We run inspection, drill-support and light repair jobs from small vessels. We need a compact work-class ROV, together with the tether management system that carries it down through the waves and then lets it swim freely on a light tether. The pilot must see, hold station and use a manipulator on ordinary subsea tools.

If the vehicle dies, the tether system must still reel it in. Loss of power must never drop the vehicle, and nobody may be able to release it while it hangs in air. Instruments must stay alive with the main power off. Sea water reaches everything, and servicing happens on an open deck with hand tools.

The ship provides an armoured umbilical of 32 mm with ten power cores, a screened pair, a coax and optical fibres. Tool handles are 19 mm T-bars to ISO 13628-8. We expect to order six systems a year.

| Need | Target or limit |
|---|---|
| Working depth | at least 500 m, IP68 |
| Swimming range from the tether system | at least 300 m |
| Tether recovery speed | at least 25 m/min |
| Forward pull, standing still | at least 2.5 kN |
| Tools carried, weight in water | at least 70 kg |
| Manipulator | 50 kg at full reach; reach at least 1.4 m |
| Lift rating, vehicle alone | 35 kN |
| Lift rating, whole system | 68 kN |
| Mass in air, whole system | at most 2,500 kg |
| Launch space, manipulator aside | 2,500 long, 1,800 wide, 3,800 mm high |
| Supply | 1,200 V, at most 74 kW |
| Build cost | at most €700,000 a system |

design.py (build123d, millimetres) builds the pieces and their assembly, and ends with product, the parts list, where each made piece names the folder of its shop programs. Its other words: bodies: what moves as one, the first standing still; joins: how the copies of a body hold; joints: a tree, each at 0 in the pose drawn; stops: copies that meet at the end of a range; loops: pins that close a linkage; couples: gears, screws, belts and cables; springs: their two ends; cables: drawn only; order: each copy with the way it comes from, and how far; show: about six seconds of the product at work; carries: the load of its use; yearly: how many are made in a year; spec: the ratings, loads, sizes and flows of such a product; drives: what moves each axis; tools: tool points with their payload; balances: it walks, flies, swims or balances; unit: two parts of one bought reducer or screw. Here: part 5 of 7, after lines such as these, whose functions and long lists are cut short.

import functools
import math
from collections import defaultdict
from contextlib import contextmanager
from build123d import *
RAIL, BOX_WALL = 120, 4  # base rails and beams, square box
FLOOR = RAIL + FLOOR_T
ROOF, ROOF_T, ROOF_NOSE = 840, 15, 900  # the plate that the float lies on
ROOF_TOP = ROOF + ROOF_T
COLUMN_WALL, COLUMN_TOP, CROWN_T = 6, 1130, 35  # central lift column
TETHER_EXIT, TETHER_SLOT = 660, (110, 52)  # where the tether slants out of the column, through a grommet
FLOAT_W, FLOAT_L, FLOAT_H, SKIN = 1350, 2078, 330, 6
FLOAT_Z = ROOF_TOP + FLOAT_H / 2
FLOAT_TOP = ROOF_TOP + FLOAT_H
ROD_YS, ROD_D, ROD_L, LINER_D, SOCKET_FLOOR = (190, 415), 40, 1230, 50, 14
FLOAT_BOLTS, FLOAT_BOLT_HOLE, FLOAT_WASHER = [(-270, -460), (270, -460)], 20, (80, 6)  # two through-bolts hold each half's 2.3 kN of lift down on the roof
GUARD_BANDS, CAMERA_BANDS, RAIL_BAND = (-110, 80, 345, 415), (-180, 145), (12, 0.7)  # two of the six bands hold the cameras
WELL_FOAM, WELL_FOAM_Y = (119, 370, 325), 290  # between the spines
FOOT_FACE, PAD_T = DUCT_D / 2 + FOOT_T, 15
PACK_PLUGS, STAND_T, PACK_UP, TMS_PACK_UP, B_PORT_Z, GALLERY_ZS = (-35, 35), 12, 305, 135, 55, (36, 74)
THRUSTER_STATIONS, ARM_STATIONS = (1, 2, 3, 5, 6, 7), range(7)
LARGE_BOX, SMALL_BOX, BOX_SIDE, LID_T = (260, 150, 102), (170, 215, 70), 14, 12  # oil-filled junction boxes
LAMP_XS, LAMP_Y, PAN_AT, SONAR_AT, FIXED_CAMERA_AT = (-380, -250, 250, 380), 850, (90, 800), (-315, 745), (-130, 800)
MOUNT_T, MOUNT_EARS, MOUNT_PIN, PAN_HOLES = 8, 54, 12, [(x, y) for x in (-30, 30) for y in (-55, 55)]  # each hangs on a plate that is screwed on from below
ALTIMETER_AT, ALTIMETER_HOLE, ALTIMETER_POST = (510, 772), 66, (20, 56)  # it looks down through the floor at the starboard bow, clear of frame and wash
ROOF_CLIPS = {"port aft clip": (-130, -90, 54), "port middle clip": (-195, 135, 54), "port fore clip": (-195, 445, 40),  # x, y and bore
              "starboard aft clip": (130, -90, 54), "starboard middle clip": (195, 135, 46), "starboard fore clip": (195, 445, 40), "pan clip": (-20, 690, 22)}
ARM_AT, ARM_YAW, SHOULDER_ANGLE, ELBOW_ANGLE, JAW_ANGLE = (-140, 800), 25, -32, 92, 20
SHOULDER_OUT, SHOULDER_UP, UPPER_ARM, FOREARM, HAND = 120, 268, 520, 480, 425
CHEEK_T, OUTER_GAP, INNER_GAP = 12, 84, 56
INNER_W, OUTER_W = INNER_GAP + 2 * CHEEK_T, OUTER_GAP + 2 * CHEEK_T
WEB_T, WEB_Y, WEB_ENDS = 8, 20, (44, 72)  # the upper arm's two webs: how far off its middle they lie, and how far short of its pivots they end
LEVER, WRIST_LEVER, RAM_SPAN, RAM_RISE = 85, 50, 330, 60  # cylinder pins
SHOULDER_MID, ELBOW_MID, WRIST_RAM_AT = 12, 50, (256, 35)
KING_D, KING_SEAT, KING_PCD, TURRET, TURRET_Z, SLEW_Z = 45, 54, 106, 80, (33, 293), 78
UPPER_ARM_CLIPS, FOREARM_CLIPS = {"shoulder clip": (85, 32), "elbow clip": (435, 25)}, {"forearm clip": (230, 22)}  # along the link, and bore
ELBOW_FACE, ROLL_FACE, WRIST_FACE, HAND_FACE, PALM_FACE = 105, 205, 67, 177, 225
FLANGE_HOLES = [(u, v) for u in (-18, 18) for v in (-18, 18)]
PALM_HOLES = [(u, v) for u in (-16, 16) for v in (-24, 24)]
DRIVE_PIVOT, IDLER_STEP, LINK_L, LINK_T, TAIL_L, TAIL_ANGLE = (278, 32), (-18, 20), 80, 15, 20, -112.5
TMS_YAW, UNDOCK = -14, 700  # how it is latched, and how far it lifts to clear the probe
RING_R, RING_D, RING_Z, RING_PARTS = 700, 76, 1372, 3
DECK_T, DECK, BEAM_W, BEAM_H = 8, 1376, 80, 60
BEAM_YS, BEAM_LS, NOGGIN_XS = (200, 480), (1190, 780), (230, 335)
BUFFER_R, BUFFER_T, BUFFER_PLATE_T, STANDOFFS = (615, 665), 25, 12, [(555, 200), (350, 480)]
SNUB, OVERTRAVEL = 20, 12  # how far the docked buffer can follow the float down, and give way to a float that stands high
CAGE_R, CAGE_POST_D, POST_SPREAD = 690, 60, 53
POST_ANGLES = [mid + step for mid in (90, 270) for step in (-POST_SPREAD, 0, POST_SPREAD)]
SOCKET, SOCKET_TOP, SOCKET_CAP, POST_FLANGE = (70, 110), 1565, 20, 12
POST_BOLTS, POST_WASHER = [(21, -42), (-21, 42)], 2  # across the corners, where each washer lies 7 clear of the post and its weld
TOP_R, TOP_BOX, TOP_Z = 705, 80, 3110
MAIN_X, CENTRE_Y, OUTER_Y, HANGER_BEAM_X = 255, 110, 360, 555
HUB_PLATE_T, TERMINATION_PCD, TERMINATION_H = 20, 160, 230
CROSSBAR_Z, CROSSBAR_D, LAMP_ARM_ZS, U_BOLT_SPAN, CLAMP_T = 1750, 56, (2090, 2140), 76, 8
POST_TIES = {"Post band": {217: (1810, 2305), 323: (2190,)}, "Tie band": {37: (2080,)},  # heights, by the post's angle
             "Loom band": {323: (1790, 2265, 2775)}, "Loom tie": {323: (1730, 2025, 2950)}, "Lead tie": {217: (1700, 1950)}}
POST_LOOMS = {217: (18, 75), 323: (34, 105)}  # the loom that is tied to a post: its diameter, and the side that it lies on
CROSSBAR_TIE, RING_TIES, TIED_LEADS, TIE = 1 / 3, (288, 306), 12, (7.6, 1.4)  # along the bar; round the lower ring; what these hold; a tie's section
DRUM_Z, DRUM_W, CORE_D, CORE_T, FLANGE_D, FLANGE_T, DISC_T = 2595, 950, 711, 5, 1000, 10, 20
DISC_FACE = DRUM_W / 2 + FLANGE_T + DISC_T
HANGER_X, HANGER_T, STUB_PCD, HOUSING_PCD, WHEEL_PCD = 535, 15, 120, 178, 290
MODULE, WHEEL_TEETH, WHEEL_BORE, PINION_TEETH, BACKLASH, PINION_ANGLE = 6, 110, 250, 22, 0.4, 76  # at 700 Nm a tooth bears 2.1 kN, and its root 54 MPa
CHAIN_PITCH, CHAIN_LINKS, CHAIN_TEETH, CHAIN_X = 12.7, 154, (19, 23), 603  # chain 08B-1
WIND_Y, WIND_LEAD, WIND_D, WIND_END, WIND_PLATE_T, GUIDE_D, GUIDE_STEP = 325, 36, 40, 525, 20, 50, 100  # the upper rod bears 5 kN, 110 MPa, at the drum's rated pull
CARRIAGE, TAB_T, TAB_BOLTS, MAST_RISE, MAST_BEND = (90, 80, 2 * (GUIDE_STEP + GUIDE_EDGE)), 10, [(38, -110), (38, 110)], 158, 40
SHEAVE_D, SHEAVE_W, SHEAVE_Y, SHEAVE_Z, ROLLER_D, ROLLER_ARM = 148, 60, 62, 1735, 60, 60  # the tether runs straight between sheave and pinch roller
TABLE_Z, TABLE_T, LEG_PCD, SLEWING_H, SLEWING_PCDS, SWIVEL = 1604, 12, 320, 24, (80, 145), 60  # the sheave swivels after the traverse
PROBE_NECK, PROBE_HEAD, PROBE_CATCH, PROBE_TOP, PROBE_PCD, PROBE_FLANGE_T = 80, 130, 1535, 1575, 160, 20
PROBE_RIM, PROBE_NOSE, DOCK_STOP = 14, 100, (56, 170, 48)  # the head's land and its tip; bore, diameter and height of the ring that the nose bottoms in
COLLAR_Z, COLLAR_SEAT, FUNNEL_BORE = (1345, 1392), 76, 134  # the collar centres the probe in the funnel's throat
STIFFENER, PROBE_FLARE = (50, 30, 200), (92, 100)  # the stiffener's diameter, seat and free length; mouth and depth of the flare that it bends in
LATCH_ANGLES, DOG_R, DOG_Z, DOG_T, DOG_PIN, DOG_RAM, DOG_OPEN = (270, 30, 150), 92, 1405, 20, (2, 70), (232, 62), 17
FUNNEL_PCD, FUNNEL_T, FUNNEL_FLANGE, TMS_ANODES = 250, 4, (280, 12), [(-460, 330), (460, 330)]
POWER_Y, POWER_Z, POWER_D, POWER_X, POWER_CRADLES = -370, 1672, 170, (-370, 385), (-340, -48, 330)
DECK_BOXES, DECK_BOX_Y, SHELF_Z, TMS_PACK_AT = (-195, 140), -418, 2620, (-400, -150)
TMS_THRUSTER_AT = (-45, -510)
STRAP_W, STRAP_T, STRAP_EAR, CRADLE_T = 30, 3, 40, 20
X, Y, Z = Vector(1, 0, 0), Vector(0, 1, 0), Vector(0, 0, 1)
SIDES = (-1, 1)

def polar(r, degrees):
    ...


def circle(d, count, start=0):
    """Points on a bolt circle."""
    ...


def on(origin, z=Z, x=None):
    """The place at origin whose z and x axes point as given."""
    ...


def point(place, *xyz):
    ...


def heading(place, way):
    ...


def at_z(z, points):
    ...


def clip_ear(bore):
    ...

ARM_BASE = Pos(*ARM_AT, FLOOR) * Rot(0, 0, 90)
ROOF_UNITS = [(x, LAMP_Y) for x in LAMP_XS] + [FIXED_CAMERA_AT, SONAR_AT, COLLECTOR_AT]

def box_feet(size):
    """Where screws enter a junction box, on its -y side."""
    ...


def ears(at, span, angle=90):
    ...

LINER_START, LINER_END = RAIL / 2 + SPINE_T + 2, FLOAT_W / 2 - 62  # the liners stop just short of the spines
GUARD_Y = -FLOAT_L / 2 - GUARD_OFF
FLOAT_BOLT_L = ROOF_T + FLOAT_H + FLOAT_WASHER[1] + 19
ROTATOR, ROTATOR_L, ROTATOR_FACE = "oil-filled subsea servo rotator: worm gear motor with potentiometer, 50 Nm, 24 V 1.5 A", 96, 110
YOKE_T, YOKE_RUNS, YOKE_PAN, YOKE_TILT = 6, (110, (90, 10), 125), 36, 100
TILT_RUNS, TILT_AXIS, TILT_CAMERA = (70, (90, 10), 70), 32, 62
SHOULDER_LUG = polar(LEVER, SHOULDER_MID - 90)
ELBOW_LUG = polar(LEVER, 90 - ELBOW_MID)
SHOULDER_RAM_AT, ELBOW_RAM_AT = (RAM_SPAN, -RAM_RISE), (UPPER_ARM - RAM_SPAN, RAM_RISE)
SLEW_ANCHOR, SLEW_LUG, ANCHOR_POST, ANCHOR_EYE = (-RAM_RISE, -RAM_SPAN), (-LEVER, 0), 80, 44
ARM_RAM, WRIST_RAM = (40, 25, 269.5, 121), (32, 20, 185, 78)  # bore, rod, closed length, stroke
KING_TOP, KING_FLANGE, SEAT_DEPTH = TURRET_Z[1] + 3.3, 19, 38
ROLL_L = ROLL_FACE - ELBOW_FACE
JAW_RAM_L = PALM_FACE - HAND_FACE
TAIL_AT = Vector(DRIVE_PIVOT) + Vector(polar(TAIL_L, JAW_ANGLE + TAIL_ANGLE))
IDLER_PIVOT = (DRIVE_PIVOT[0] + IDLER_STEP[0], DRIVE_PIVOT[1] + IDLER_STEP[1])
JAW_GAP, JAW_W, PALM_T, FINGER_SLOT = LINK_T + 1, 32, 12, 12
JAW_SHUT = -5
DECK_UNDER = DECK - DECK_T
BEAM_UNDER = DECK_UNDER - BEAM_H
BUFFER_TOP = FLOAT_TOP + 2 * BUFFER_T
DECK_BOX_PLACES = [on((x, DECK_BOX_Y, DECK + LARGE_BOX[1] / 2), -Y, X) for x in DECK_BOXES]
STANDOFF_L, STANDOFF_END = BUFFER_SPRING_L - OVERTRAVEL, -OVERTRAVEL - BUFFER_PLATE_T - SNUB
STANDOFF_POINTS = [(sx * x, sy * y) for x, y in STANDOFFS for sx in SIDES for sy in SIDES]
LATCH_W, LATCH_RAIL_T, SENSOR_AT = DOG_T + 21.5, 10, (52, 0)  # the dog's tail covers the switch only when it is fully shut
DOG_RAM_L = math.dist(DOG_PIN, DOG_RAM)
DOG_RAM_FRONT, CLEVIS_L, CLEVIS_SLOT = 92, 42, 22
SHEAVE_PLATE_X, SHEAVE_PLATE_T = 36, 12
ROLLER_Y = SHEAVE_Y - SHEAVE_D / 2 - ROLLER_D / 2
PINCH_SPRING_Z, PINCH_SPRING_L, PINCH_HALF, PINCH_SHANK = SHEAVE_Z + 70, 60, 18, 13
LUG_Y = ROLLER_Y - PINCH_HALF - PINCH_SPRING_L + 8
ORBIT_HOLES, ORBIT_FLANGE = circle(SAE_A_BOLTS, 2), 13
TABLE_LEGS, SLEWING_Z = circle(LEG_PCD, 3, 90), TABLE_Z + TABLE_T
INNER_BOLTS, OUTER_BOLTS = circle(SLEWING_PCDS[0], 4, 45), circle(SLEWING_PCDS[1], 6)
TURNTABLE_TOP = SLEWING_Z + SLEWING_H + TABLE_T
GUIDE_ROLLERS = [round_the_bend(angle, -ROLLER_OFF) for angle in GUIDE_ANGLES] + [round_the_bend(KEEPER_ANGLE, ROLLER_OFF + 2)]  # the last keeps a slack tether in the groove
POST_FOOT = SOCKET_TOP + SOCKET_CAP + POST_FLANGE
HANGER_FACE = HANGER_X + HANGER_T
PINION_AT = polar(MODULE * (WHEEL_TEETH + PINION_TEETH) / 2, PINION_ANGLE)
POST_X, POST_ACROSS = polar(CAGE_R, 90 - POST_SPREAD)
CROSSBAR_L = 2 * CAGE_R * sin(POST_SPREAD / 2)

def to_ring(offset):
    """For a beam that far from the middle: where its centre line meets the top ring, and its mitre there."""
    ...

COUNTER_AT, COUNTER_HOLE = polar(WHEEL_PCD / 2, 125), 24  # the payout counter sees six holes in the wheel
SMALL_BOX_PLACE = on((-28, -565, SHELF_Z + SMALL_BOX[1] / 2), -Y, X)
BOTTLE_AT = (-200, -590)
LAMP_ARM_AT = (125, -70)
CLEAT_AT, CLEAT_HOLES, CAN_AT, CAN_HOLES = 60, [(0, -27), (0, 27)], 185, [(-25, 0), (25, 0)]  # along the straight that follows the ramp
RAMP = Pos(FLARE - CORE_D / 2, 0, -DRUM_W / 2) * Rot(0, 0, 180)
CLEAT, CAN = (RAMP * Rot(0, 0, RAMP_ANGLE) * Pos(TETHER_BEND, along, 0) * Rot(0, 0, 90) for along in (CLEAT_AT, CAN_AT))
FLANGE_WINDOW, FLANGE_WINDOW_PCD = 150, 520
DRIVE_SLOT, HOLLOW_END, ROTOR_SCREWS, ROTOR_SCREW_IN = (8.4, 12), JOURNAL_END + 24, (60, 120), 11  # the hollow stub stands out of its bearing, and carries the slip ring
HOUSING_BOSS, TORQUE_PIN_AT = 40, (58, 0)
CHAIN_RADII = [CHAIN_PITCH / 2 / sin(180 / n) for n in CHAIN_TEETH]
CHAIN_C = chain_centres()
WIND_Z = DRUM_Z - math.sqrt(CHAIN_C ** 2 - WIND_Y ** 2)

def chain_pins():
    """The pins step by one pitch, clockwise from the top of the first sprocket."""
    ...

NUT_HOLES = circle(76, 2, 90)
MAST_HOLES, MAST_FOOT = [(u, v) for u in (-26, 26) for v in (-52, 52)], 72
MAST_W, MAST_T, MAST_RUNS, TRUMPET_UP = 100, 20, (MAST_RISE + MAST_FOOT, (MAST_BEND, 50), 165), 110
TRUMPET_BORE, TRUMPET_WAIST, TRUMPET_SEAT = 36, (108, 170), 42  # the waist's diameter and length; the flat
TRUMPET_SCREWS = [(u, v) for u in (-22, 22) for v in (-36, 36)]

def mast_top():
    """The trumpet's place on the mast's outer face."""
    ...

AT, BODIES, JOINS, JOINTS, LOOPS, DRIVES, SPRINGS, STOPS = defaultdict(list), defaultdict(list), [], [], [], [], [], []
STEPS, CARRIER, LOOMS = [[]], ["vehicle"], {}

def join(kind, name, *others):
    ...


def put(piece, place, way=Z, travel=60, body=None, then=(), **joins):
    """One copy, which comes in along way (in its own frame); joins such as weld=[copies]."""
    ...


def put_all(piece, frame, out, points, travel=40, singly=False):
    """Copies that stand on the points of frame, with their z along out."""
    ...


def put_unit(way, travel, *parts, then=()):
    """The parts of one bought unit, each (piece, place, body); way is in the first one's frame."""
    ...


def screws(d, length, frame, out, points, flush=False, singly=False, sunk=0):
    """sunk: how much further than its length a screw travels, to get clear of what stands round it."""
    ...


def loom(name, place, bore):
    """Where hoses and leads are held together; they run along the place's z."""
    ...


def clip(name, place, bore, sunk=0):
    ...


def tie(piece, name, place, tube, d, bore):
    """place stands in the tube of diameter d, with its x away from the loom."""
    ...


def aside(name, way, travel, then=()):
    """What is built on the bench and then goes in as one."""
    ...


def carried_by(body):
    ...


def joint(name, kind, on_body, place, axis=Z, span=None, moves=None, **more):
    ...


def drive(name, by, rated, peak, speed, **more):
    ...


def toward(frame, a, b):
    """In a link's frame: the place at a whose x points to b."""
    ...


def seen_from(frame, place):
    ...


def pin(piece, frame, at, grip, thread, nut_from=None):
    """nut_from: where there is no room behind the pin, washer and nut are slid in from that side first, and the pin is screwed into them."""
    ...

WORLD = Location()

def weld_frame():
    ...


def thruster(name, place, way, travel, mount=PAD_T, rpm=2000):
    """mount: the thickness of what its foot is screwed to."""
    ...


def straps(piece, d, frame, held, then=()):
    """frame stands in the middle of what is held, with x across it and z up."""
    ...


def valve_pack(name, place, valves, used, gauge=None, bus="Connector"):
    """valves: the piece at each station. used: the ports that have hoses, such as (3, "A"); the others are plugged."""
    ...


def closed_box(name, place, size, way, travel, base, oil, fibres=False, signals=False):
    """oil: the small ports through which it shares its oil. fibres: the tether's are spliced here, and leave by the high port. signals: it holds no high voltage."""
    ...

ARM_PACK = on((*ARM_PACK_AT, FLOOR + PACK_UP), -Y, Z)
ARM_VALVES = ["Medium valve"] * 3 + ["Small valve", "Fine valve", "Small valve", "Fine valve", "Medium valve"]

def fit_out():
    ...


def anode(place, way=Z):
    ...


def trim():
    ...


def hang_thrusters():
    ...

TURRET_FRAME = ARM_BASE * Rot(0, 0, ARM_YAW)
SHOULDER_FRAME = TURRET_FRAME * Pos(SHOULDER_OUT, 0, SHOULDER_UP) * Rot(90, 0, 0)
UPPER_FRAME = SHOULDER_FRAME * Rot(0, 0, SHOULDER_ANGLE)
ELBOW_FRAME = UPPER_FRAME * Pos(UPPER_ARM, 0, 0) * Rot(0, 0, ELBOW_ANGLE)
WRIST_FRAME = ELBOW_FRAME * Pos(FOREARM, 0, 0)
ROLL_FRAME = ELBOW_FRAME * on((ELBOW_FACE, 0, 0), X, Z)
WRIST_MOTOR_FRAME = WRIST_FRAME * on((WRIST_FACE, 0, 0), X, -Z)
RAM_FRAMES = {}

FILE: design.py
def ram(name, frame, anchor, holder, lug, link, way, travel, then=(), size=ARM_RAM):
    """A cylinder from its anchor on the holder (frame) to the lug of the link that it moves."""
    end, word = seen_from(frame, lug), "Arm" if size == ARM_RAM else "Wrist"
    barrel, length = toward(frame, anchor, end), math.dist(anchor, end)
    RAM_FRAMES[name] = barrel
    parts = put_unit(way, travel, (f"{word} ram barrel", barrel, f"{name} barrel"), (f"{word} ram rod", barrel * Pos(length, 0, 0), f"{name} rod"), then=then)
    with carried_by(holder):
        pin("Barrel pin", frame, anchor, OUTER_W, 12, X if holder == "vehicle" else None)
    with carried_by(link):
        if size == ARM_RAM:
            pin("Rod pin", frame, end, INNER_W, 12, -X if holder == "vehicle" else None)
        else:
            put("Wrist pin", frame * Pos(*end, -INNER_W / 2), Z, INNER_W + 15, press=["Wrist cheek-1", "Wrist cheek-2"])
    joint(f"{name} barrel", "hinge", holder, barrel)
    joint(f"{name} rod", "slide", f"{name} barrel", barrel, X, (size[2] - length, size[2] + size[3] - length))
    LOOPS.append({"between": [f"{name} rod", link], "at": lug.position, "axis": heading(frame, Z)})
    return parts


def cheeks(piece, frame, partner):
    """The two cheeks of an inner link, and their bushes."""
    names = [put(piece, frame * Pos(0, 0, z), Z * math.copysign(1, z), weld=partner) for z in (INNER_GAP / 2, -INNER_W / 2)]
    for name, s in zip(names, (1, -1)):
        put("Pivot bush", frame * on((0, 0, s * INNER_W / 2), Z * s), Z, 15, press=name)


def side_plates(piece, frame, partner):
    for z in (OUTER_GAP / 2, -OUTER_W / 2):
        put(piece, frame * Pos(0, 0, z), Z * math.copysign(1, z), weld=partner)

def build_arm():
    # Each "brake" of the arm is the pair of pilot checks that locks its oil in
    put("King pin", ARM_BASE, X, 300)
    screws(10, 30, ARM_BASE, Z, at_z(KING_FLANGE, circle(KING_PCD, 6)), singly=True)
    with carried_by("azimuth"), aside("turret", Z, KING_TOP - 20):
        turret = put("Turret", TURRET_FRAME)
        for z in (INNER_GAP / 2, -INNER_W / 2):
            put("Slew lever", TURRET_FRAME * Pos(0, 0, SLEW_Z + z), -Z, 100, weld=turret)
        cheeks("Shoulder cheek", SHOULDER_FRAME, turret)
        for z, s in zip(TURRET_Z, SIDES):
            put("King bush", TURRET_FRAME * on((0, 0, z), Z * s), press=turret)
    put("King cap", ARM_BASE * Pos(0, 0, KING_TOP))
    screws(12, 30, ARM_BASE, Z, [(0, 0, KING_TOP + 8)])
    joint("azimuth", "hinge", "vehicle", ARM_BASE, span=(-45 - ARM_YAW, 45 - ARM_YAW))
    slew = ARM_BASE * Pos(0, 0, SLEW_Z)
    drive("azimuth", ram("azimuth", slew, SLEW_ANCHOR, "vehicle", TURRET_FRAME * Pos(*SLEW_LUG, SLEW_Z), "azimuth", -Y, 20, [(X + Y) * 300]), 800, 1150, 30, brake=True)

    with carried_by("shoulder"):
        with aside("upper arm", heading(UPPER_FRAME, X), 90):
            plate = put("Upper arm plate", UPPER_FRAME * Pos(0, 0, OUTER_GAP / 2))
            webs = [put("Upper arm web", UPPER_FRAME * on((x, s * WEB_Y, 0), Y * s, X * s), weld=plate) for s, x in zip(SIDES, (UPPER_ARM, 0))]
            put("Upper arm plate", UPPER_FRAME * Pos(0, 0, -OUTER_W / 2), -Z, weld=webs)
        pin("Pivot pin", UPPER_FRAME, (0, 0), OUTER_W, 16)
    joint("shoulder", "hinge", "azimuth", UPPER_FRAME, span=(SHOULDER_MID - 45 - SHOULDER_ANGLE, SHOULDER_MID + 45 - SHOULDER_ANGLE))
    drive("shoulder", ram("shoulder", UPPER_FRAME, SHOULDER_RAM_AT, "shoulder", SHOULDER_FRAME * Pos(*SHOULDER_LUG), "azimuth", Y, 60, [X * 300]), 1300, 1900, 30, brake=True)

    with carried_by("elbow"), aside("elbow link", heading(ELBOW_FRAME, X), 90):
        cheeks("Elbow cheek", ELBOW_FRAME, put("Actuator flange", ELBOW_FRAME * on((ELBOW_FACE - CHEEK_T, 0, 0), X, Y)))
        roll = put_unit(Z, 30, ("Roll actuator", ROLL_FRAME, None), ("Roll output", ROLL_FRAME, "forearm roll"))
        screws(8, 25, ROLL_FRAME, -Z, at_z(-CHEEK_T, FLANGE_HOLES))
    with carried_by("shoulder"):
        pin("Pivot pin", UPPER_FRAME, (UPPER_ARM, 0), OUTER_W, 16)
    joint("elbow", "hinge", "shoulder", ELBOW_FRAME, span=(ELBOW_MID - 45 - ELBOW_ANGLE, ELBOW_MID + 45 - ELBOW_ANGLE))
    drive("elbow", ram("elbow", UPPER_FRAME, ELBOW_RAM_AT, "shoulder", ELBOW_FRAME * Pos(*ELBOW_LUG), "elbow", Y + X * -0.6, 150), 800, 1150, 30, brake=True)

    with carried_by("forearm roll"):
        with aside("forearm", heading(ELBOW_FRAME, X), 90):
            side_plates("Forearm plate", ELBOW_FRAME, put("Forearm bulkhead", ELBOW_FRAME * on((ROLL_FACE, 0, 0), X, Y)))
        screws(8, 25, ROLL_FRAME, Z, at_z(ROLL_L + CHEEK_T, FLANGE_HOLES))
    joint("forearm roll", "hinge", "elbow", ROLL_FRAME, span=(-135, 135))
    drive("forearm roll", roll, 200, 300, 45, brake=True)

    with carried_by("wrist pitch"), aside("wrist link", heading(WRIST_FRAME, X), 90):
        cheeks("Wrist cheek", WRIST_FRAME, put("Actuator flange", WRIST_FRAME * on((WRIST_FACE - CHEEK_T, 0, 0), X, Y)))
        motor = put_unit(Z, 30, ("Wrist motor", WRIST_MOTOR_FRAME, None), ("Wrist output", WRIST_MOTOR_FRAME, "wrist roll"))
        screws(8, 25, WRIST_MOTOR_FRAME, -Z, at_z(-CHEEK_T, FLANGE_HOLES))
    with carried_by("forearm roll"):
        pin("Pivot pin", WRIST_FRAME, (0, 0), OUTER_W, 16)
    joint("wrist pitch", "hinge", "forearm roll", WRIST_FRAME, span=(-45, 45))
    drive("wrist pitch", ram("wrist", ELBOW_FRAME, WRIST_RAM_AT, "forearm roll", WRIST_FRAME * Pos(0, WRIST_LEVER), "wrist pitch", Y, 90, size=WRIST_RAM), 300, 440, 45, brake=True)
    joint("wrist roll", "hinge", "wrist pitch", WRIST_MOTOR_FRAME)
    drive("wrist roll", motor, 108, 130, 180)
    for name, body, place, bore in (("turret loop", "azimuth", TURRET_FRAME * on((15, -85, SHOULDER_UP + 145), -X, Z), 32), ("roll loop", "elbow", ELBOW_FRAME * on((70, -40, 185), -X, Y), 22)):
        with carried_by(body):
            loom(name, place, bore)  # the slack that the joints draw on
    with carried_by("shoulder"):
        for name, (x, bore) in UPPER_ARM_CLIPS.items():  # their screws lie between the webs
            clip(name, UPPER_FRAME * on((x, clip_ear(bore), OUTER_W / 2), Z, -Y), bore)
    with carried_by("forearm roll"):
        for name, (x, bore) in FOREARM_CLIPS.items():
            clip(name, ELBOW_FRAME * on((x, 0, OUTER_W / 2), Z, Y), bore)
    build_hand()


def build_hand():
    base = WRIST_FRAME * on((HAND_FACE, 0, 0), X, Y)
    with carried_by("wrist roll"):
        cylinder = put_unit(Z, 30, ("Jaw cylinder", base, None), ("Jaw piston", base, "jaw piston"))
        palm = put("Palm", WRIST_FRAME, X)
        screws(6, 70, base, Z, at_z(JAW_RAM_L + PALM_T, PALM_HOLES))
        put("Crosshead", WRIST_FRAME * Pos(TAIL_AT.X, 0, 0), X, body="jaw piston")
        joint("jaw piston", "slide", "wrist roll", base, span=(-10, 12))
        for word, side in (("upper", WRIST_FRAME), ("lower", WRIST_FRAME * Rot(180, 0, 0))):
            lever, reach = "jaw" if word == "upper" else "lower jaw", Vector(polar(LINK_L, JAW_ANGLE))
            for piece, pivot, body in (("Drive link", DRIVE_PIVOT, lever), ("Idler link", IDLER_PIVOT, f"{word} idler")):
                put(piece, side * Pos(*pivot, -LINK_T / 2) * Rot(0, 0, JAW_ANGLE), Vector(polar(1, 90 - JAW_ANGLE)), body=body)
                put("Jaw pin", side * Pos(*pivot, -JAW_W / 2), Z, 40, press=palm)
                joint(body, "hinge", "wrist roll", side * Pos(*pivot), span=(JAW_SHUT - JAW_ANGLE, 50 - JAW_ANGLE) if body == "jaw" else None)
            knuckle = side * Pos(Vector(DRIVE_PIVOT) + reach)
            with carried_by(f"{word} finger"):
                finger = put("Finger", knuckle, X)
                for at in ((0, 0), IDLER_STEP):
                    put("Jaw pin", knuckle * Pos(*at, -JAW_W / 2), Z, 40, press=finger)
            joint(f"{word} finger", "hinge", lever, knuckle)
            LOOPS.append({"between": [f"{word} finger", f"{word} idler"], "at": point(knuckle, *IDLER_STEP, 0), "axis": heading(side, Z)})
            LOOPS.append({"type": "slot", "between": ["jaw piston", lever], "at": point(side, *TAIL_AT), "axis": heading(side, Z), "along": heading(side, Y)})
    drive("jaw", cylinder, 130, 135, 30)


PAN_FRAME = on((*PAN_AT, ROOF - MOUNT_T), -Z, X)
YOKE_FRAME = PAN_FRAME * Pos(-YOKE_PAN, 0, ROTATOR_FACE)
TILT_FRAME = YOKE_FRAME * on((120, 0, YOKE_TILT), -X, Z)
BRACKET_FRAME = TILT_FRAME * Rot(0, 0, 180) * Pos(-TILT_AXIS, 0, ROTATOR_FACE)
PILOT_CAMERA = BRACKET_FRAME * on((80, 0, TILT_CAMERA), X, Y)
ROOF_PLACES = [on((*at, ROOF - MOUNT_T), Z, Y if k < 5 else X) for k, at in enumerate(ROOF_UNITS)]
ALTIMETER = Pos(*ALTIMETER_AT, FLOOR + ALTIMETER_POST[1])


def fit_sensors():
    for k, (piece, place) in enumerate(zip(["Lamp"] * 4 + ["Camera", "Sonar", "Drain collector", "Altimeter"], ROOF_PLACES + [ALTIMETER])):
        seat, over_motor = Pos(place.position), piece == "Drain collector"
        out, face = (Z, MOUNT_T) if place is ALTIMETER else (-Z, 0)
        with aside(f"mounted unit {k + 1}", X if over_motor else out, 200 if place is ALTIMETER else 150):
            plate = put("Mount plate", seat)
            put("Mount pin", seat * Pos(0, MOUNT_PIN, -5), -Z, 15, press=plate)
            put(piece, place, -Z, 20)
            screws(8, 20, seat, Z, [(0, 0, MOUNT_T)], flush=True)
        screws(8, 20, seat, out, at_z(face, ears((0, 0), MOUNT_EARS, 0)), singly=True, sunk=0 if over_motor else 200)
    for name, (x, y, bore) in ROOF_CLIPS.items():
        clip(name, on((x, y, ROOF), -Z, X * -x), bore, sunk=150)
    with aside("pan and tilt", Y, 250):
        put("Pan plate", Pos(PAN_FRAME.position))
        pan = put_unit(Z, 30, ("Rotator", PAN_FRAME, None), ("Rotator output", PAN_FRAME, "camera pan"))
        screws(8, 20, PAN_FRAME, -Z, at_z(-MOUNT_T, FLANGE_HOLES), flush=True)
        with carried_by("camera pan"):
            put("Pan yoke", YOKE_FRAME)
            screws(8, 16, PAN_FRAME, Z, at_z(ROTATOR_FACE + YOKE_T, FLANGE_HOLES))
            tilt = put_unit(Z, 30, ("Rotator", TILT_FRAME, None), ("Rotator output", TILT_FRAME, "camera tilt"))
            screws(8, 20, TILT_FRAME, -Z, at_z(-YOKE_T, FLANGE_HOLES))
        with carried_by("camera tilt"):
            put("Tilt bracket", BRACKET_FRAME)
            screws(8, 16, TILT_FRAME, Z, at_z(ROTATOR_FACE + YOKE_T, FLANGE_HOLES))
            put("Camera", PILOT_CAMERA, -Z)
            screws(8, 20, PILOT_CAMERA, Z, [(0, 0, YOKE_T)])
    screws(8, 20, PAN_FRAME, Z, at_z(0, PAN_HOLES), sunk=300)
    joint("camera pan", "hinge", "vehicle", PAN_FRAME, span=(-135, 135))
    joint("camera tilt", "hinge", "camera pan", TILT_FRAME, span=(-60, 60))
    drive("camera pan", pan, 50, 60, 20, brake=True)
    drive("camera tilt", tilt, 50, 60, 20, brake=True)


RAIL_CAMERAS = [Pos(x, GUARD_Y, FLOAT_Z) * Rot(35, 0, 0) for x in CAMERA_BANDS]
BEACON = Pos(0, GUARD_Y, FLOAT_Z) * Rot(165, 0, 0)


def fit_float():
    put("Tether grommet", on((0, RAIL / 2, TETHER_EXIT), Y, Z), "opened")
    crown = Pos(0, 0, COLUMN_TOP + CROWN_T)
    with aside("lift probe", Z, 60):
        probe = put("Probe", crown)
        put("Probe collar", Pos(0, 0, COLLAR_Z[0]), -Z, COLLAR_Z[1] - crown.position.Z + 10, weld=probe)
        put("Probe flange", crown, -Z, weld=probe)
        put("Tether potting", crown, "poured", glue=probe)
        put("Bend stiffener", Pos(0, 0, PROBE_TOP - PROBE_FLARE[1]), Z, 150, glue=probe)
    screws(16, 50, crown, Z, at_z(PROBE_FLANGE_T, circle(PROBE_PCD, 6)))
    for turn in (0, 180):
        put("Well foam", Rot(0, 0, turn) * Pos(0, WELL_FOAM_Y, ROOF_TOP), Z, 350)
    rails = []
    for name, half in (("aft float", Pos(0, 0, FLOAT_Z)), ("fore float", Pos(0, 0, FLOAT_Z) * Rot(0, 0, 180))):
        with aside(name, Z, 400):
            skin = put("Float skin", half)
            for y in ROD_YS:
                for s in SIDES:
                    put("Float liner", half * on((s * LINER_START, -y, 0), X * s), Z, 600, weld=skin)
            rails.append(put("Guard rail", half * Pos(0, GUARD_Y, 0), -Y, 160))
            put("Float core", half, "poured", glue=rails[-1])
    for y in [s * y for s in SIDES for y in ROD_YS]:
        put("Float rod", on((-ROD_L / 2, y, FLOAT_Z), X), Z, ROD_L + 70)
        for s in SIDES:
            place = on((s * FLOAT_W / 2, y, FLOAT_Z), X * s)
            put("Float socket", place, Z, 70)
            screws(12, 40, place, Z, [(0, 0, SOCKET_FLOOR - (FLOAT_W - ROD_L) / 2)])
    bolts = [(x, s * y) for x, y in FLOAT_BOLTS for s in SIDES]
    put_all("Float bolt", WORLD, Z, at_z(ROOF + 0.5 + FLOAT_BOLT_L, bolts), FLOAT_BOLT_L)
    put_all("Float washer", WORLD, Z, at_z(FLOAT_TOP, bolts))
    put_all("Lock nut M12", WORLD, Z, at_z(FLOAT_TOP + FLOAT_WASHER[1], bolts))
    for x in GUARD_BANDS:
        put("Rail band", on((x, GUARD_Y, FLOAT_Z), X, Y), "tied", tie=rails[0])
    for piece, place in zip(("Rail camera", "Rail camera", "Beacon"), RAIL_CAMERAS + [BEACON]):
        unit = put(piece, place, -Z, 20)
        put("Saddle band", place, "tied", tie=[rails[0], unit])


TMS = Rot(0, 0, TMS_YAW)
POSTS = {a: TMS * Rot(0, 0, a) * Pos(CAGE_R, 0, 0) for a in POST_ANGLES}
LATCHES = [TMS * Rot(0, 0, a) * Pos(DOG_R, 0, DOG_Z) * Rot(90, 0, 0) for a in LATCH_ANGLES]
ACROSS = TMS * on((0, 0, 0), X, Y)  # x across the drum, y up, z along it
SHEAVE_MOTOR_FRAME = ACROSS * Pos(SHEAVE_Y, SHEAVE_Z, SHEAVE_PLATE_X + SHEAVE_PLATE_T)
TMS_PACK = TMS * on((*TMS_PACK_AT, DECK + TMS_PACK_UP), -X, Z)
TMS_POWER = TMS * on((POWER_X[0], POWER_Y, POWER_Z), X, Y)
TMS_STATIONS = {"drum": 7, "sheave": 6, "thruster": 3, "latches": (0, 4, 5)}
# The thruster takes 20 L/min, the drum 5.2, the drive sheave 4.3 and a latch 0.2; two stations are spare.
TMS_VALVES = ["Fine valve", "Medium valve", "Medium valve", "Valve", "Fine valve", "Fine valve", "Medium valve", "Medium valve"]


def post_seat(angle, z, thick):
    """Where a post's cap or flange lies on z. On the port side it is turned over, so that the level wind leaves its screws free."""
    return POSTS[angle] * (Pos(0, 0, z + thick) * Rot(180, 0, 0) if 90 < angle < 270 else Pos(0, 0, z))


def snubber():
    """The sprung buffer follows the vehicle down onto the dogs, and its friction keeps the two from turning on each other."""
    seat = BEAM_UNDER - STANDOFF_L
    for at in STANDOFF_POINTS:
        spring = put("Buffer spring", TMS * on((*at, BEAM_UNDER), -Z), Z, 100)
        SPRINGS.append({"copy": spring, "from": ["tms", point(TMS, *at, BEAM_UNDER)], "to": ["snubber", point(TMS, *at, seat - OVERTRAVEL)]})
    with carried_by("snubber"), aside("buffer ring", -Z, 100):
        plate = put("Buffer plate", TMS * Pos(0, 0, BUFFER_TOP))
        above = [plate] * RING_PARTS
        for layer in (1, 2):
            above = [put("Buffer", TMS * Pos(0, 0, BUFFER_TOP - layer * BUFFER_T) * Rot(0, 0, k * 360 / RING_PARTS), -Z, glue=above[k]) for k in range(RING_PARTS)]
    washers = put_all("End washer", TMS, -Z, at_z(seat + STANDOFF_END, STANDOFF_POINTS))
    screws(8, 20, TMS, -Z, at_z(seat + STANDOFF_END - 3, STANDOFF_POINTS))
    STOPS.extend([{"joint": "snubber", "at": OVERTRAVEL, "between": [plate, "Standoff-1"]}, {"joint": "snubber", "at": -SNUB, "between": [plate, washers[0]]}])


def weld_base():
    deck = put("Deck", TMS * Pos(0, 0, DECK_UNDER))
    ring = [put("Lower ring", TMS * Pos(0, 0, RING_Z) * Rot(0, 0, k * 360 / RING_PARTS), Vector(polar(1, 180 / RING_PARTS)), 100, weld=deck) for k in range(RING_PARTS)]
    z, beams = DECK_UNDER - BEAM_H / 2, {}
    for k, part in enumerate(ring):
        join("weld", part, ring[k - 1])
    for s in SIDES:
        for piece, y, length in zip(("Inner beam", "Outer beam"), BEAM_YS, BEAM_LS):
            beams[s * y] = put(piece, TMS * on((-length / 2, s * y, z), X, Y), -Y, 70, weld=deck)
    for s in SIDES:
        for piece, y0, y1 in (("Outer noggin", -BEAM_YS[1], -BEAM_YS[0]), ("Inner noggin", -BEAM_YS[0], BEAM_YS[0]), ("Outer noggin", *BEAM_YS)):
            put(piece, TMS * on((s * NOGGIN_XS[piece == "Outer noggin"], y0 + BEAM_W / 2, z), Y, -X), -Y, 70, weld=[beams[y0], beams[y1]])
    for x, y in STANDOFF_POINTS:
        put("Standoff", TMS * Pos(x, y, BEAM_UNDER - STANDOFF_L), -Z, weld=beams[y])
    for a, place in POSTS.items():
        socket = put("Socket", place * Pos(0, 0, RING_Z), weld=ring[a * RING_PARTS // 360])
        cap = post_seat(a, SOCKET_TOP, SOCKET_CAP)
        put("Socket cap", cap, heading(cap, Z), weld=socket)
    for place in LATCHES:
        for z in (LATCH_W / 2 - LATCH_RAIL_T, -LATCH_W / 2):
            put("Latch rail", place * Pos(0, 0, z), Y, weld=deck)
    for leg in TABLE_LEGS:
        put("Table leg", TMS * Pos(*leg, DECK), weld=deck)
    for x in POWER_CRADLES:
        put("Power cradle", ACROSS * Pos(POWER_Y, DECK, x - CRADLE_T / 2), Y, weld=deck)
    put("TMS valve stand", TMS * on((*TMS_PACK_AT, DECK), X, Y), Y, weld=deck)
    snubber()
    with aside("bell mouth", -Z, 120):
        bell = put("Funnel", TMS * Pos(0, 0, DECK_UNDER - FUNNEL_T))
        put("Funnel flange", TMS * Pos(0, 0, DECK_UNDER - FUNNEL_FLANGE[1]), weld=bell)
    screws(8, 20, TMS, Z, at_z(DECK, circle(FUNNEL_PCD, 6)))
    for at in TMS_ANODES:
        anode(TMS * Pos(*at, DECK))
    closed_box("deck box", TMS * DECK_BOX_PLACES[0], LARGE_BOX, Z, 300, DECK_T, (0,), signals=True)
    put("TMS transformer", TMS * DECK_BOX_PLACES[1], Y, 300)
    screws(8, 25, TMS * DECK_BOX_PLACES[1], -Y, [Vector(p) - Y * DECK_T for p in box_feet(LARGE_BOX)])


def latch(name, frame, k):
    with carried_by(name), aside(name + " dog", heading(frame, X), 140):
        dog = put("Dog", frame * Pos(0, 0, -DOG_T / 2))
        put("Dog bush", frame * Pos(0, 0, -DOG_T / 2), Z, 25, press=dog)
    pin("Dog pin", frame, (0, 0), LATCH_W, 16)
    barrel = toward(frame, DOG_RAM, DOG_PIN)
    with aside(name + " cylinder", Z, 100):
        parts = put_unit(Y, 30, ("Latch cylinder", barrel, name + " barrel"), ("Latch piston", barrel, name + " rod"))
        spring = put("Dog spring", barrel * on((DOG_RAM_FRONT, 0, 0), X), Z, 100, body=name + " barrel")
        clevis = put("Dog clevis", barrel * Pos(DOG_RAM_L, 0, 0), X, 20, body=name + " rod")
    pin("Latch pin", frame, DOG_RAM, LATCH_W, 12)
    put("Clevis pin", frame * Pos(*DOG_PIN, -18), Z, 40, body=name + " rod", press=clevis)
    put("Proximity switch", frame * Pos(*SENSOR_AT, LATCH_W / 2), Z, 12)
    joint(name, "hinge", "tms", frame, -Z, (0, DOG_OPEN))
    joint(name + " barrel", "hinge", "tms", barrel)
    joint(name + " rod", "slide", name + " barrel", barrel, X, (-23, 2))
    LOOPS.append({"between": [name + " rod", name], "at": point(frame, *DOG_PIN, 0), "axis": heading(frame, Z)})
    SPRINGS.append({"copy": spring, "from": [name + " barrel", point(barrel, DOG_RAM_FRONT, 0, 0)], "to": [name + " rod", point(barrel, DOG_RAM_L - CLEVIS_L, 0, 0)]})
    drive(name, parts, 105, 125, 20)
    return dog


def keyed_wheel(piece, frame, place, body, travel):
    """A wheel on an orbit motor's shaft, with its washer and screw."""
    with carried_by(body):
        put(piece, place, -Z, travel)
        put("End washer", frame * on((0, 0, -50), -Z), Z, 40)
        screws(8, 20, frame, -Z, [(0, 0, -53)])


def fit_deck():
    for k, frame in enumerate(LATCHES):
        latch(f"latch {k + 1}", frame, k)
    valve_pack("TMS valves", TMS_PACK, TMS_VALVES, [(TMS_STATIONS[n], side) for n in ("drum", "sheave", "thruster") for side in "AB"] + [(k, "A") for k in TMS_STATIONS["latches"]], bus="Hose gland")
    unit = put("TMS power unit", TMS_POWER, Y, 200)
    for x in POWER_CRADLES:
        straps("Power strap", POWER_D, TMS * Pos(x, POWER_Y, POWER_Z) * Rot(0, 0, 90), unit)
    ring = TMS * Pos(0, 0, SLEWING_Z)
    with aside("swivel unit", Z, 140):
        put("Swivel table", TMS * Pos(0, 0, TABLE_Z))
        put_unit(Z, 30, ("Slewing outer", ring, None), ("Slewing inner", ring, "swivel"))
        put("Dock stop", TMS * Pos(0, 0, TABLE_Z), -Z)
        screws(6, 70, ring, -Z, at_z(-TABLE_T - DOCK_STOP[2], OUTER_BOLTS))
    screws(12, 30, ring, Z, at_z(0, TABLE_LEGS))
    joint("swivel", "hinge", "tms", ring, span=(-SWIVEL, SWIVEL), holds_by="load")
    with carried_by("swivel"):
        drive_sheave()


def drive_sheave():
    with aside("sheave carrier", Z, 60):
        turntable = put("Turntable", TMS * Pos(0, 0, TURNTABLE_TOP - TABLE_T))
        bracket = put("Sheave bracket", ACROSS * Pos(0, TURNTABLE_TOP, SHEAVE_PLATE_X), Y, weld=turntable)
        put("Spring lug", TMS * on((0, LUG_Y - 12, PINCH_SPRING_Z), Y, X), -X, weld=bracket)
    screws(6, 25, TMS, Z, at_z(TURNTABLE_TOP, INNER_BOLTS))
    frame = SHEAVE_MOTOR_FRAME
    motor = put_unit(Z, 60, ("Sheave motor", frame, None), ("Sheave motor shaft", frame, "sheave"))
    screws(12, 25, frame, Z, at_z(ORBIT_FLANGE, ORBIT_HOLES))
    keyed_wheel("Sheave", frame, ACROSS * Pos(SHEAVE_Y, SHEAVE_Z, 0), "sheave", 60)
    joint("sheave", "hinge", "swivel", frame)
    drive("sheave", motor, 60, 80, 810)
    arm, roller = ACROSS * Pos(ROLLER_Y, SHEAVE_Z - ROLLER_ARM, 0), ACROSS * Pos(ROLLER_Y, SHEAVE_Z, 0)
    with carried_by("pinch arm"), aside("pinch roller unit", heading(arm, -Z), 100):
        fork = put("Pinch arm", arm)
        put("Pinch roller", roller, X, body="pinch roller")
        put("Roller axle", roller * Pos(0, 0, -35), -Z, 75, press=fork)
    guides = [ACROSS * Pos(*at) for at in GUIDE_ROLLERS]
    for k, place in enumerate(guides):
        put("Guide roller", place, -Z, 100, body=f"guide roller {k + 1}")
        joint(f"guide roller {k + 1}", "hinge", "swivel", place)
    for place in [arm, *guides]:
        put("Pinch pivot", place * on((0, 0, -35.5), -Z), Z, 105)
        put("Lock nut M12", place * Pos(0, 0, SHEAVE_PLATE_X + SHEAVE_PLATE_T), Z, 20)
    seat = TMS * on((0, LUG_Y - 4, PINCH_SPRING_Z), Y, X)
    SPRINGS.append({"copy": put("Pinch spring", seat, -X, 40), "from": ["swivel", seat.position], "to": ["pinch arm", point(seat, 0, 0, PINCH_SPRING_L)]})
    joint("pinch arm", "hinge", "swivel", arm, span=(0, 5))
    joint("pinch roller", "hinge", "pinch arm", roller)


DRUM_AXIS = ACROSS * Pos(0, DRUM_Z, 0)
WIND = ACROSS * Pos(WIND_Y, WIND_Z, 0)
CHAIN_FRAME = toward(ACROSS * Pos(0, 0, CHAIN_X), (0, DRUM_Z), (WIND_Y, WIND_Z))
MAST = WIND * on((CARRIAGE[1] / 2, -MAST_FOOT, 0), X, Y)
THROAT = MAST * mast_top() * on((0, 0, TRUMPET_SEAT), -Y, X)
TMS_THRUSTER = TMS * on((*TMS_THRUSTER_AT, TOP_Z - FOOT_FACE), -X, -Y)
DRUM_MOTOR_FRAME = DRUM_AXIS * Pos(*PINION_AT, HANGER_FACE) * Rot(0, 0, PINION_ANGLE)
DRUM_ENDS = [DRUM_AXIS * Rot(0, 180, 0), DRUM_AXIS]
SLIP_Z = DISC_FACE + HOLLOW_END + 2
SLIP_FRAME = DRUM_ENDS[0] * Pos(0, 0, SLIP_Z)
LAMP_ARMS = [TMS * Pos(s * POST_X, -POST_ACROSS, z) * on((0, 0, 0), polar(1, a), polar(1, a + 90)) for s, z, a in zip(SIDES, LAMP_ARM_ZS, (-54, -151))]


def sprocket_turn(k):
    """The angle, in the drum's frame, at which a roller of the chain sits in sprocket k."""
    centre = Vector(k * CHAIN_C, 0)
    roller = next(p - centre for p in chain_pins() if abs((p - centre).length - CHAIN_RADII[k]) < 1e-6)
    return math.degrees(math.atan2(roller.Y, roller.X) + math.atan2(WIND_Z - DRUM_Z, WIND_Y))


DRUM_TURN, WIND_TURN = sprocket_turn(0), sprocket_turn(1)
PINION_TURN = PINION_ANGLE + 180 + 180 / PINION_TEETH - (DRUM_TURN - PINION_ANGLE) * WHEEL_TEETH / PINION_TEETH


def weld_cage():
    ring = [put("Top ring", TMS * Pos(0, 0, TOP_Z + TOP_BOX / 2) * Rot(0, 0, k * 360 / RING_PARTS), Z, 100) for k in range(RING_PARTS)]
    for k, part in enumerate(ring):
        join("weld", part, ring[k - 1])
    z, beams = TOP_Z + TOP_BOX / 2, {}
    for s in SIDES:
        for piece, x in (("Main beam", MAIN_X), ("Hanger beam", HANGER_BEAM_X)):
            half = to_ring(x)[0]
            ends = {ring[int(math.degrees(math.atan2(e * half, s * x)) % 360 * RING_PARTS // 360)] for e in SIDES}
            beams[s * x] = put(piece, TMS * on((s * x, s * half, z), Y * -s, X * s), Y, 90, weld=sorted(ends))
    centre = [put("Centre beam", TMS * on((TOP_BOX / 2 - MAIN_X, s * CENTRE_Y, z), X, Y), Y, 90, weld=[beams[-MAIN_X], beams[MAIN_X]]) for s in SIDES]
    for x0, x1 in ((-HANGER_BEAM_X, -MAIN_X), (MAIN_X, HANGER_BEAM_X)):
        for y in (-OUTER_Y, -CENTRE_Y, CENTRE_Y, OUTER_Y):
            put("Side beam", TMS * on((x0 + TOP_BOX / 2, y, z), X, Y), Y, 90, weld=[beams[x0], beams[x1]])
    put("Hub plate", TMS * Pos(0, 0, TOP_Z + TOP_BOX), weld=centre)
    put("Thruster pad", TMS * Pos(0, TMS_THRUSTER_AT[1], TOP_Z), -Z, weld=[beams[-MAIN_X], beams[MAIN_X]])
    for s, piece, at in ((-1, "Hanger", -HANGER_FACE), (1, "Motor hanger", HANGER_X)):
        plate = put(piece, DRUM_AXIS * Pos(0, 0, at), -Y, weld=beams[s * HANGER_BEAM_X])
        put("Gusset", TMS * on((s * HANGER_FACE, s * 6, TOP_Z), Y * -s, X * s), -Y, weld=[plate, beams[s * HANGER_BEAM_X]])
    posts = {}
    for a, place in POSTS.items():
        posts[a] = put("Cage post", place * Pos(0, 0, POST_FOOT) * Rot(0, 0, -90), -Z, weld=ring[a * RING_PARTS // 360])
        flange = post_seat(a, POST_FOOT - POST_FLANGE, POST_FLANGE)
        put("Post flange", flange, heading(flange, -Z), weld=posts[a])
    for s, a in zip(SIDES, (90 + POST_SPREAD, 90 - POST_SPREAD)):
        put("Wind tab", WIND * Pos(0, 0, s * (WIND_END + WIND_PLATE_T + TAB_T / 2) - TAB_T / 2), -X, weld=posts[a])
    put("Shelf", TMS * Pos(0, 0, SHELF_Z - 8), Y, weld=posts[270])
    return posts

def hang_drum():
    drum = DRUM_AXIS * Rot(0, 0, DRUM_TURN)
    ends = [drum * Rot(0, 180, 0), drum]
    shaft = DRUM_AXIS * Pos(*PINION_AT, HANGER_FACE) * Rot(0, 0, PINION_TURN)
    motor = put_unit(Z, 60, ("Drum motor", DRUM_MOTOR_FRAME, None), ("Drum motor shaft", shaft, "pinion"))
    screws(12, 25, DRUM_MOTOR_FRAME, Z, at_z(ORBIT_FLANGE, ORBIT_HOLES))
    keyed_wheel("Pinion", shaft, shaft * Pos(0, 0, -50), "pinion", 40)
    with carried_by("drum"):
        with aside("drum unit", -Z, 1600):
            core = put("Drum core", drum)
            ramp = put("Tether ramp", drum * RAMP, -Z, weld=core)
            for end, seams in zip(ends, ([core, ramp], [core])):
                flange = put("Drum flange", end * Pos(0, 0, DRUM_W / 2), weld=seams)
                put("Drum disc", end * Pos(0, 0, DISC_FACE - DISC_T), weld=flange)
            for piece, place, points in (("Tether cleat", CLEAT, CLEAT_HOLES), ("Turning can", CAN, CAN_HOLES)):  # both go in by a window of the flange
                window = point(drum, FLANGE_WINDOW_PCD / 2, 0, -DRUM_W / 2)
                put(piece, drum * place, Z, 5, then=[window - (drum * place).position, heading(drum, -Z) * 260])
                screws(8, 45, drum * place, -Z, at_z(-FLANGE_T - DISC_T, points))
            put("Drum wheel", drum * Pos(0, 0, DISC_FACE))
            screws(8, 35, drum, Z, at_z(DISC_FACE + 20, circle(WHEEL_PCD, 6, 30)), flush=True)
            put("Tether", drum, "wound", linked=core)
        put("Hollow stub", ends[0] * Pos(0, 0, DISC_FACE), Z, 80)
        stub_shaft = put("Drive stub", drum * Pos(0, 0, DISC_FACE), Z, 80)
        for end in ends:
            screws(12, 35, end, Z, at_z(DISC_FACE + 15, circle(STUB_PCD, 6)))
    for word, end in zip(("port", "starboard"), DRUM_ENDS):
        with aside(word + " drum bearing", heading(end, Z), 120):
            housing = put("Bearing housing", end * Pos(0, 0, HANGER_FACE))
            put("Drum bush", end * on((0, 0, HANGER_X), -Z), press=housing)
        screws(12, 30, end, Z, at_z(HANGER_FACE + 15, circle(HOUSING_PCD, 4, 45)))
    stator, _ = put_unit(Z, 70, ("Slip ring stator", SLIP_FRAME, None), ("Slip ring rotor", ends[0] * Pos(0, 0, SLIP_Z), "drum"))
    for angle in ROTOR_SCREWS:
        put("Set screw", ends[0] * Rot(0, 0, angle) * on((32, 0, DISC_FACE + HOLLOW_END - ROTOR_SCREW_IN), X), Z, 16, body="drum")
    bush = put("Torque bush", SLIP_FRAME * Pos(*TORQUE_PIN_AT), Z, 90, press=stator)
    put("Torque pin", DRUM_ENDS[0] * Pos(*TORQUE_PIN_AT, HANGER_FACE + HOUSING_BOSS), Z, 120, press=bush)
    put("Payout counter", DRUM_AXIS * Pos(*COUNTER_AT, HANGER_FACE), Z, 24)
    joint("drum", "hinge", "tms", DRUM_AXIS)
    joint("pinion", "hinge", "tms", shaft)
    drive("drum", motor, 700, 850, 78, brake=True)
    keyed_sprocket("Drum sprocket", drum * Pos(0, 0, CHAIN_X), "drum", stub_shaft)


def keyed_sprocket(piece, place, body, shaft):
    with carried_by(body):
        put("Key", place * Pos(6.5, 0, 15), X, 10, press=shaft)
        put(piece, place)
        put("Set screw", place * on((0, 22, 18), Y), Z, 16)


def level_wind():
    spindle, half = WIND * Rot(0, 0, WIND_TURN), CARRIAGE[0] / 2
    with aside("level wind", -Z, 80, [heading(TMS, -Y) * 90, -Z * 400]):
        with carried_by("traverse"):
            carriage = put("Carriage", WIND)
            for y in (-GUIDE_STEP, GUIDE_STEP):
                for s in SIDES:
                    put("Slide bush", WIND * on((0, y, s * half), Z * s), press=carriage)
            put("Mast", MAST, Z)
            screws(10, 40, MAST, Z, [(MAST_FOOT + v, u, MAST_T) for u, v in MAST_HOLES])
            put("Trumpet", THROAT, Y, 45)
            screws(8, 40, MAST * mast_top(), -Z, at_z(-MAST_T, TRUMPET_SCREWS))
            shaft = put_unit(Z, 620, ("Wind screw", spindle, "wind screw"), ("Wind nut", WIND * Pos(0, 0, half), None))[0]
            screws(6, 20, WIND, Z, at_z(half + 8, NUT_HOLES))
        for y in (-GUIDE_STEP, GUIDE_STEP):
            put("Guide rod", WIND * Pos(0, y, 0), Z, 600)
        for s in SIDES:
            with aside(f"wind end {(s + 3) // 2}", heading(WIND, Z * s), 130):
                plate = put("Wind plate", WIND * on((0, 0, s * (WIND_END + WIND_PLATE_T)), Z * -s))
                put("Pivot bush", WIND * on((0, 0, s * WIND_END), Z * -s), Z, 15, press=plate)
            screws(12, 35, WIND, Z * s, [(0, y, s * (WIND_END + WIND_PLATE_T)) for y in (-GUIDE_STEP, GUIDE_STEP)])
    for s in SIDES:
        screws(10, 30, WIND, Z * s, at_z(s * (WIND_END + WIND_PLATE_T + TAB_T), TAB_BOLTS))
    keyed_sprocket("Wind sprocket", spindle * Pos(0, 0, CHAIN_X), "wind screw", shaft)
    put("Chain", CHAIN_FRAME, "wound")
    joint("wind screw", "hinge", "tms", WIND)
    joint("traverse", "slide", "tms", WIND, span=(-460, 460))


def u_bolt(frame):
    """frame stands in the post, with z toward the clamp plate and y along the post."""
    put("U bolt", frame, -Z, 70)
    for x, y in circle(U_BOLT_SPAN, 2):
        put("Lock nut M10", frame * Pos(x, y, CAGE_POST_D / 2 + CLAMP_T), Z, 20, then=[heading(frame, (3 * x, 0, 0))])


def lamp_place(frame):
    return frame * on((-4, LAMP_ARM_AT[1], CAGE_POST_D / 2 + CLAMP_T + LAMP_ARM_AT[0]), X, -Y)


def dress_cage(posts):
    a, b = (point(POSTS[angle], 0, 0, CROSSBAR_Z) for angle in (270 - POST_SPREAD, 270))
    ends = [on(p, q - p, Z.cross(q - p)) for p, q in ((a, b), (b, a))]
    with aside("crossbar unit", heading(ends[0], -X), 150):
        bar = put("Crossbar", ends[0] * Pos(0, 0, CAGE_POST_D / 2 + CLAMP_T))
        for end in ends:
            put("Clamp plate", end * Pos(0, 0, CAGE_POST_D / 2), -Z, weld=bar)
    for end in ends:
        u_bolt(end)
    for frame, piece in zip(LAMP_ARMS, ("Lamp", "Camera")):
        with aside(f"TMS {piece.lower()} arm", -Z, 100):
            plate = put("Clamp plate", frame * Pos(0, 0, CAGE_POST_D / 2))
            put("Lamp arm", frame * on((4, 0, CAGE_POST_D / 2 + CLAMP_T), -X, Z), X, weld=plate)
            put(piece, lamp_place(frame), -Z)
            screws(8, 20, lamp_place(frame), Z, [(0, 0, 8)])
        u_bolt(frame)
    for piece, angle, z in [(piece, angle, z) for piece, heights in POST_TIES.items() for angle, zs in heights.items() for z in zs]:
        if piece in ("Post band", "Tie band"):
            put(piece, POSTS[angle] * Pos(0, 0, z), "tied", tie=posts[angle])
        else:
            bore, side = POST_LOOMS[angle]
            tie(piece, f"post {angle} at {z}", POSTS[angle] * Pos(0, 0, z) * Rot(0, 0, side + 180 - angle), posts[angle], CAGE_POST_D, bore)
    for angle, z in ((217, CROSSBAR_Z), (323, LAMP_ARM_ZS[1])):
        bore, side = POST_LOOMS[angle]
        loom(f"post {angle} over its U-bolt", POSTS[angle] * Pos(0, 0, z) * Rot(0, 0, side + 180 - angle) * Pos(-(CAGE_POST_D + bore) / 2 - 14, 0, 0), bore)
    tie("Crossbar tie", "crossbar tie", ends[0] * Pos(0, 0, CROSSBAR_TIE * CROSSBAR_L) * Rot(0, 0, 180), bar, CROSSBAR_D, TIED_LEADS)
    for k, angle in enumerate(RING_TIES):
        place = TMS * Rot(0, 0, angle) * on((RING_R, 0, RING_Z), Y, X - Z * 1.5)
        tie("Ring tie", f"ring tie {k + 1}", place, f"Lower ring-{angle * RING_PARTS // 360 + 1}", RING_D, TIED_LEADS)


def build_tms():
    with aside("TMS base", Z, 520):
        weld_base()
    fit_deck()
    with aside("TMS cage", Z, 700):
        posts = weld_cage()
        put("Termination", TMS * Pos(0, 0, TOP_Z + TOP_BOX + HUB_PLATE_T))
        screws(16, 40, TMS, Z, at_z(TOP_Z + TOP_BOX + HUB_PLATE_T + 24, circle(TERMINATION_PCD, 6)))
        thruster("TMS thruster", TMS_THRUSTER, heading(TMS, Y), 300, rpm=1250)
        closed_box("upper box", TMS * SMALL_BOX_PLACE, SMALL_BOX, heading(TMS, Y), 200, 8, (0,))
        put("Transponder", TMS * Pos(*BOTTLE_AT, SHELF_Z), -Y, 100)
        screws(8, 20, TMS, -Z, [(*BOTTLE_AT, SHELF_Z - 8)])
        hang_drum()
        level_wind()
    for angle in POST_ANGLES:
        seats = [point(post_seat(angle, POST_FOOT, 0), *at, 0) for at in POST_BOLTS]
        put_all("Post washer", WORLD, Z, seats, singly=True)
        screws(12, 30, WORLD, Z, [p + Z * POST_WASHER for p in seats], singly=True)
    dress_cage(posts)


weld_frame()
fit_out()
build_arm()
valve_pack("arm valves", ARM_PACK, ARM_VALVES, [(k, side) for k in ARM_STATIONS for side in "AB"])
hang_thrusters()
fit_sensors()
fit_float()
trim()
with carried_by("tms"):
    build_tms()
LATCH_NAMES = [f"latch {k + 1}" for k in range(len(LATCHES))]
UNLATCHED = {name: DOG_OPEN for name in LATCH_NAMES}
joint("undock", "slide", "vehicle", Pos(0, 0, PROBE_CATCH), span=(0, UNDOCK), moves="tms", comes_out=True, holds_by="load", after=UNLATCHED)
joint("snubber", "slide", "tms", Pos(0, 0, BUFFER_TOP), span=(-SNUB, OVERTRAVEL), holds_by="load", after={**UNLATCHED, "undock": UNDOCK})


# ================================================================ hoses and leads: the clips and ties that each runs through, and the points between, on the frame or on the link named
PORT_LOOM, STARBOARD_LOOM = ([name for name in ROOF_CLIPS if name.startswith(side)] for side in ("port", "starboard"))
ARM_LOOM = ["turret loop", *UPPER_ARM_CLIPS, "roll loop", *FOREARM_CLIPS]
POST_LOOM, LAMP_LOOM = (sorted((name for name in LOOMS if name.startswith(f"post {angle}")), key=lambda name: LOOMS[name][1].position.Z) for angle in (323, 217))
RING_LOOM = [name for name in LOOMS if name.startswith("ring tie")]
WAYS = {
    "tether tail": [(65, 270, 290)],
    "pump make-up": [(305, -820, 295), (210, -840, 205), (80, -865, 225)],
    "pump drain": [(-185, -935, 195), (-335, -1020, 195), (-485, -950, 245), (-580, -875, 350)],
    "bell housing oil": [(-125, -820, 235), (-125, -765, 215)],
    "compensator link": [(585, -865, 295), (505, -920, 195), (300, -925, 160), (-100, -845, 170), (-245, -820, 240)],
    "arm supply": [(-175, -535, 820), *PORT_LOOM[:2]],
    "arm return": [(-380, -560, 510), *PORT_LOOM[:2]],
    "box oil": [(-330, 225, 510), (165, 290, 385)],
    "case drains": [(170, -270, 585), (405, -575, 510)],
    "port aft thruster A": [(-195, -745, 625), (-270, -220, 520)],
    "port aft thruster B": [(-65, -630, 540), (-365, -210, 585)],
    "port aft thruster drain": [(-440, -290, 735), (-530, -330, 705)],
    "starboard aft thruster A": [(315, -870, 705), (550, -450, 395)],
    "starboard aft thruster B": [(205, -240, 535)],
    "starboard aft thruster drain": [(350, -270, 775), (510, -305, 785)],
    "port fore thruster A": [(-30, -865, 590), (-190, -445, 645), *PORT_LOOM, (-195, 620, 790)],
    "port fore thruster B": [(-165, -410, 675), *PORT_LOOM, (-175, 600, 745)],
    "port fore thruster drain": [(-200, 5, 745), "port middle clip", "port fore clip", (-170, 545, 755), (-230, 630, 690)],
    "starboard fore thruster A": [(390, -870, 595), (335, -520, 545), *STARBOARD_LOOM, (190, 610, 745)],
    "starboard fore thruster B": [(330, -420, 595), *STARBOARD_LOOM, (210, 630, 750)],
    "starboard fore thruster drain": [(100, -10, 795), "starboard middle clip", "starboard fore clip", (175, 530, 770), (230, 630, 695)],
    "port upright thruster A": [(100, -855, 675), (-95, -690, 600), (-200, -310, 740), "port aft clip", (-255, 10, 780)],
    "port upright thruster B": [(400, -655, 505), (305, -520, 530), (145, -355, 535), "port aft clip", (-240, 10, 755)],
    "starboard upright thruster A": [(130, -865, 755), (245, -350, 800), "starboard aft clip", (215, 40, 735)],
    "starboard upright thruster B": [(255, -280, 620), "starboard aft clip", (205, 25, 765)],
    "jaw A": [*ARM_LOOM, (-400, 1565, 525), "wrist pitch", (-480, 1630, 530)],
    "jaw B": [*ARM_LOOM, (-395, 1555, 535), "wrist pitch", (-480, 1640, 540)],
    "wrist roll A": [*ARM_LOOM, (-415, 1560, 520), "wrist pitch", (-410, 1490, 605)],
    "wrist roll B": [*ARM_LOOM, (-405, 1560, 525), "wrist pitch", (-415, 1495, 625)],
    "forearm roll A": [*ARM_LOOM[:3], "elbow", (-365, 1405, 125)],
    "forearm roll B": [*ARM_LOOM[:3], "elbow", (-360, 1415, 125)],
    "wrist A": [*ARM_LOOM, "wrist barrel", (-340, 1365, 425)],
    "wrist B": [(180, 640, 485), *ARM_LOOM, "wrist barrel", (-315, 1380, 420)],
    "elbow A": [*ARM_LOOM[:2], "elbow barrel", (-265, 1135, 425)],
    "elbow B": [(185, 625, 475), *ARM_LOOM[:2], "elbow barrel", (-245, 1130, 430)],
    "shoulder A": [*ARM_LOOM[:2], "shoulder barrel", (-210, 1020, 160)],
    "shoulder B": [(175, 645, 430), *ARM_LOOM[:2], "shoulder barrel", (-190, 1010, 170)],
    "TMS return": [(-525, -115, 1750)],
    "TMS supply": [(-565, -125, 1755)],
    "TMS drum A": [(185, -190, 1610), *POST_LOOM],
    "TMS drum B": [(-135, -60, 1655), (155, -245, 1675), *POST_LOOM],
    "TMS sheave A": [(150, -155, 1640), (270, -170, 1700), "swivel", (300, -80, 1755)],
    "TMS sheave B": [(-330, 95, 1630), (-265, -55, 1610), (-160, -180, 1605), (10, -225, 1640), (60, -110, 1650), "swivel", (150, -85, 1675), (280, -35, 1715)],
    "TMS thruster A": [(110, -165, 1610), *POST_LOOM, (270, -495, 3025)],
    "TMS thruster B": [(-380, -260, 1525), (-85, -180, 1680), (185, -225, 1675), *POST_LOOM],
    "TMS thruster drain": [(-525, -315, 1620), (-440, -425, 1620), (-130, -495, 1615), (215, -575, 1610), (400, -475, 1630), *POST_LOOM, (345, -465, 3005)],
    "latch 1": [(-305, -65, 1595), "latch 1 barrel", (-105, -210, 1545)],
    "latch 2": [(-70, 70, 1530)],
    "transformer feed": [(380, 30, 500)],
    "fibres": [(-45, 255, 545)],
    "control power": [(25, -230, 730), *PORT_LOOM[:2]],
    "lamp power": [(75, -540, 675), (-185, -565, 745)],
    "thruster valve power": [(170, -515, 685)],
    "thruster valve bus": ["port middle clip", "port aft clip", (35, -290, 495)],
    "arm valve power": [*STARBOARD_LOOM[:2]],
    "sensor pod link": [(-400, 155, 695), "port middle clip", "port aft clip"],
    "lamp pod link": [(-245, 185, 805), "port middle clip", "port aft clip"],
    "lamp 1": [*PORT_LOOM, (-230, 585, 825), (-355, 710, 800)],
    "lamp 2": [(-225, -330, 685), *PORT_LOOM],
    "lamp 3": [(-135, -105, 610), *STARBOARD_LOOM, (200, 620, 805)],
    "lamp 4": [(-140, -160, 715), *STARBOARD_LOOM, (240, 650, 810)],
    "pan": [(-195, -345, 655), (20, -225, 725), *STARBOARD_LOOM],
    "tilt": [(-225, -325, 625), *STARBOARD_LOOM, "pan clip", (-5, 745, 790), (35, 715, 745), (70, 630, 735), (125, 595, 695), (160, 650, 640)],
    "arm camera": [(-230, -355, 770), *PORT_LOOM],
    "pilot camera": [(-160, -155, 700), *STARBOARD_LOOM[:2], (45, 270, 820), "pan clip", (-45, 745, 795), (-75, 715, 745), (-90, 600, 690), (-55, 555, 650), (-5, 595, 625)],
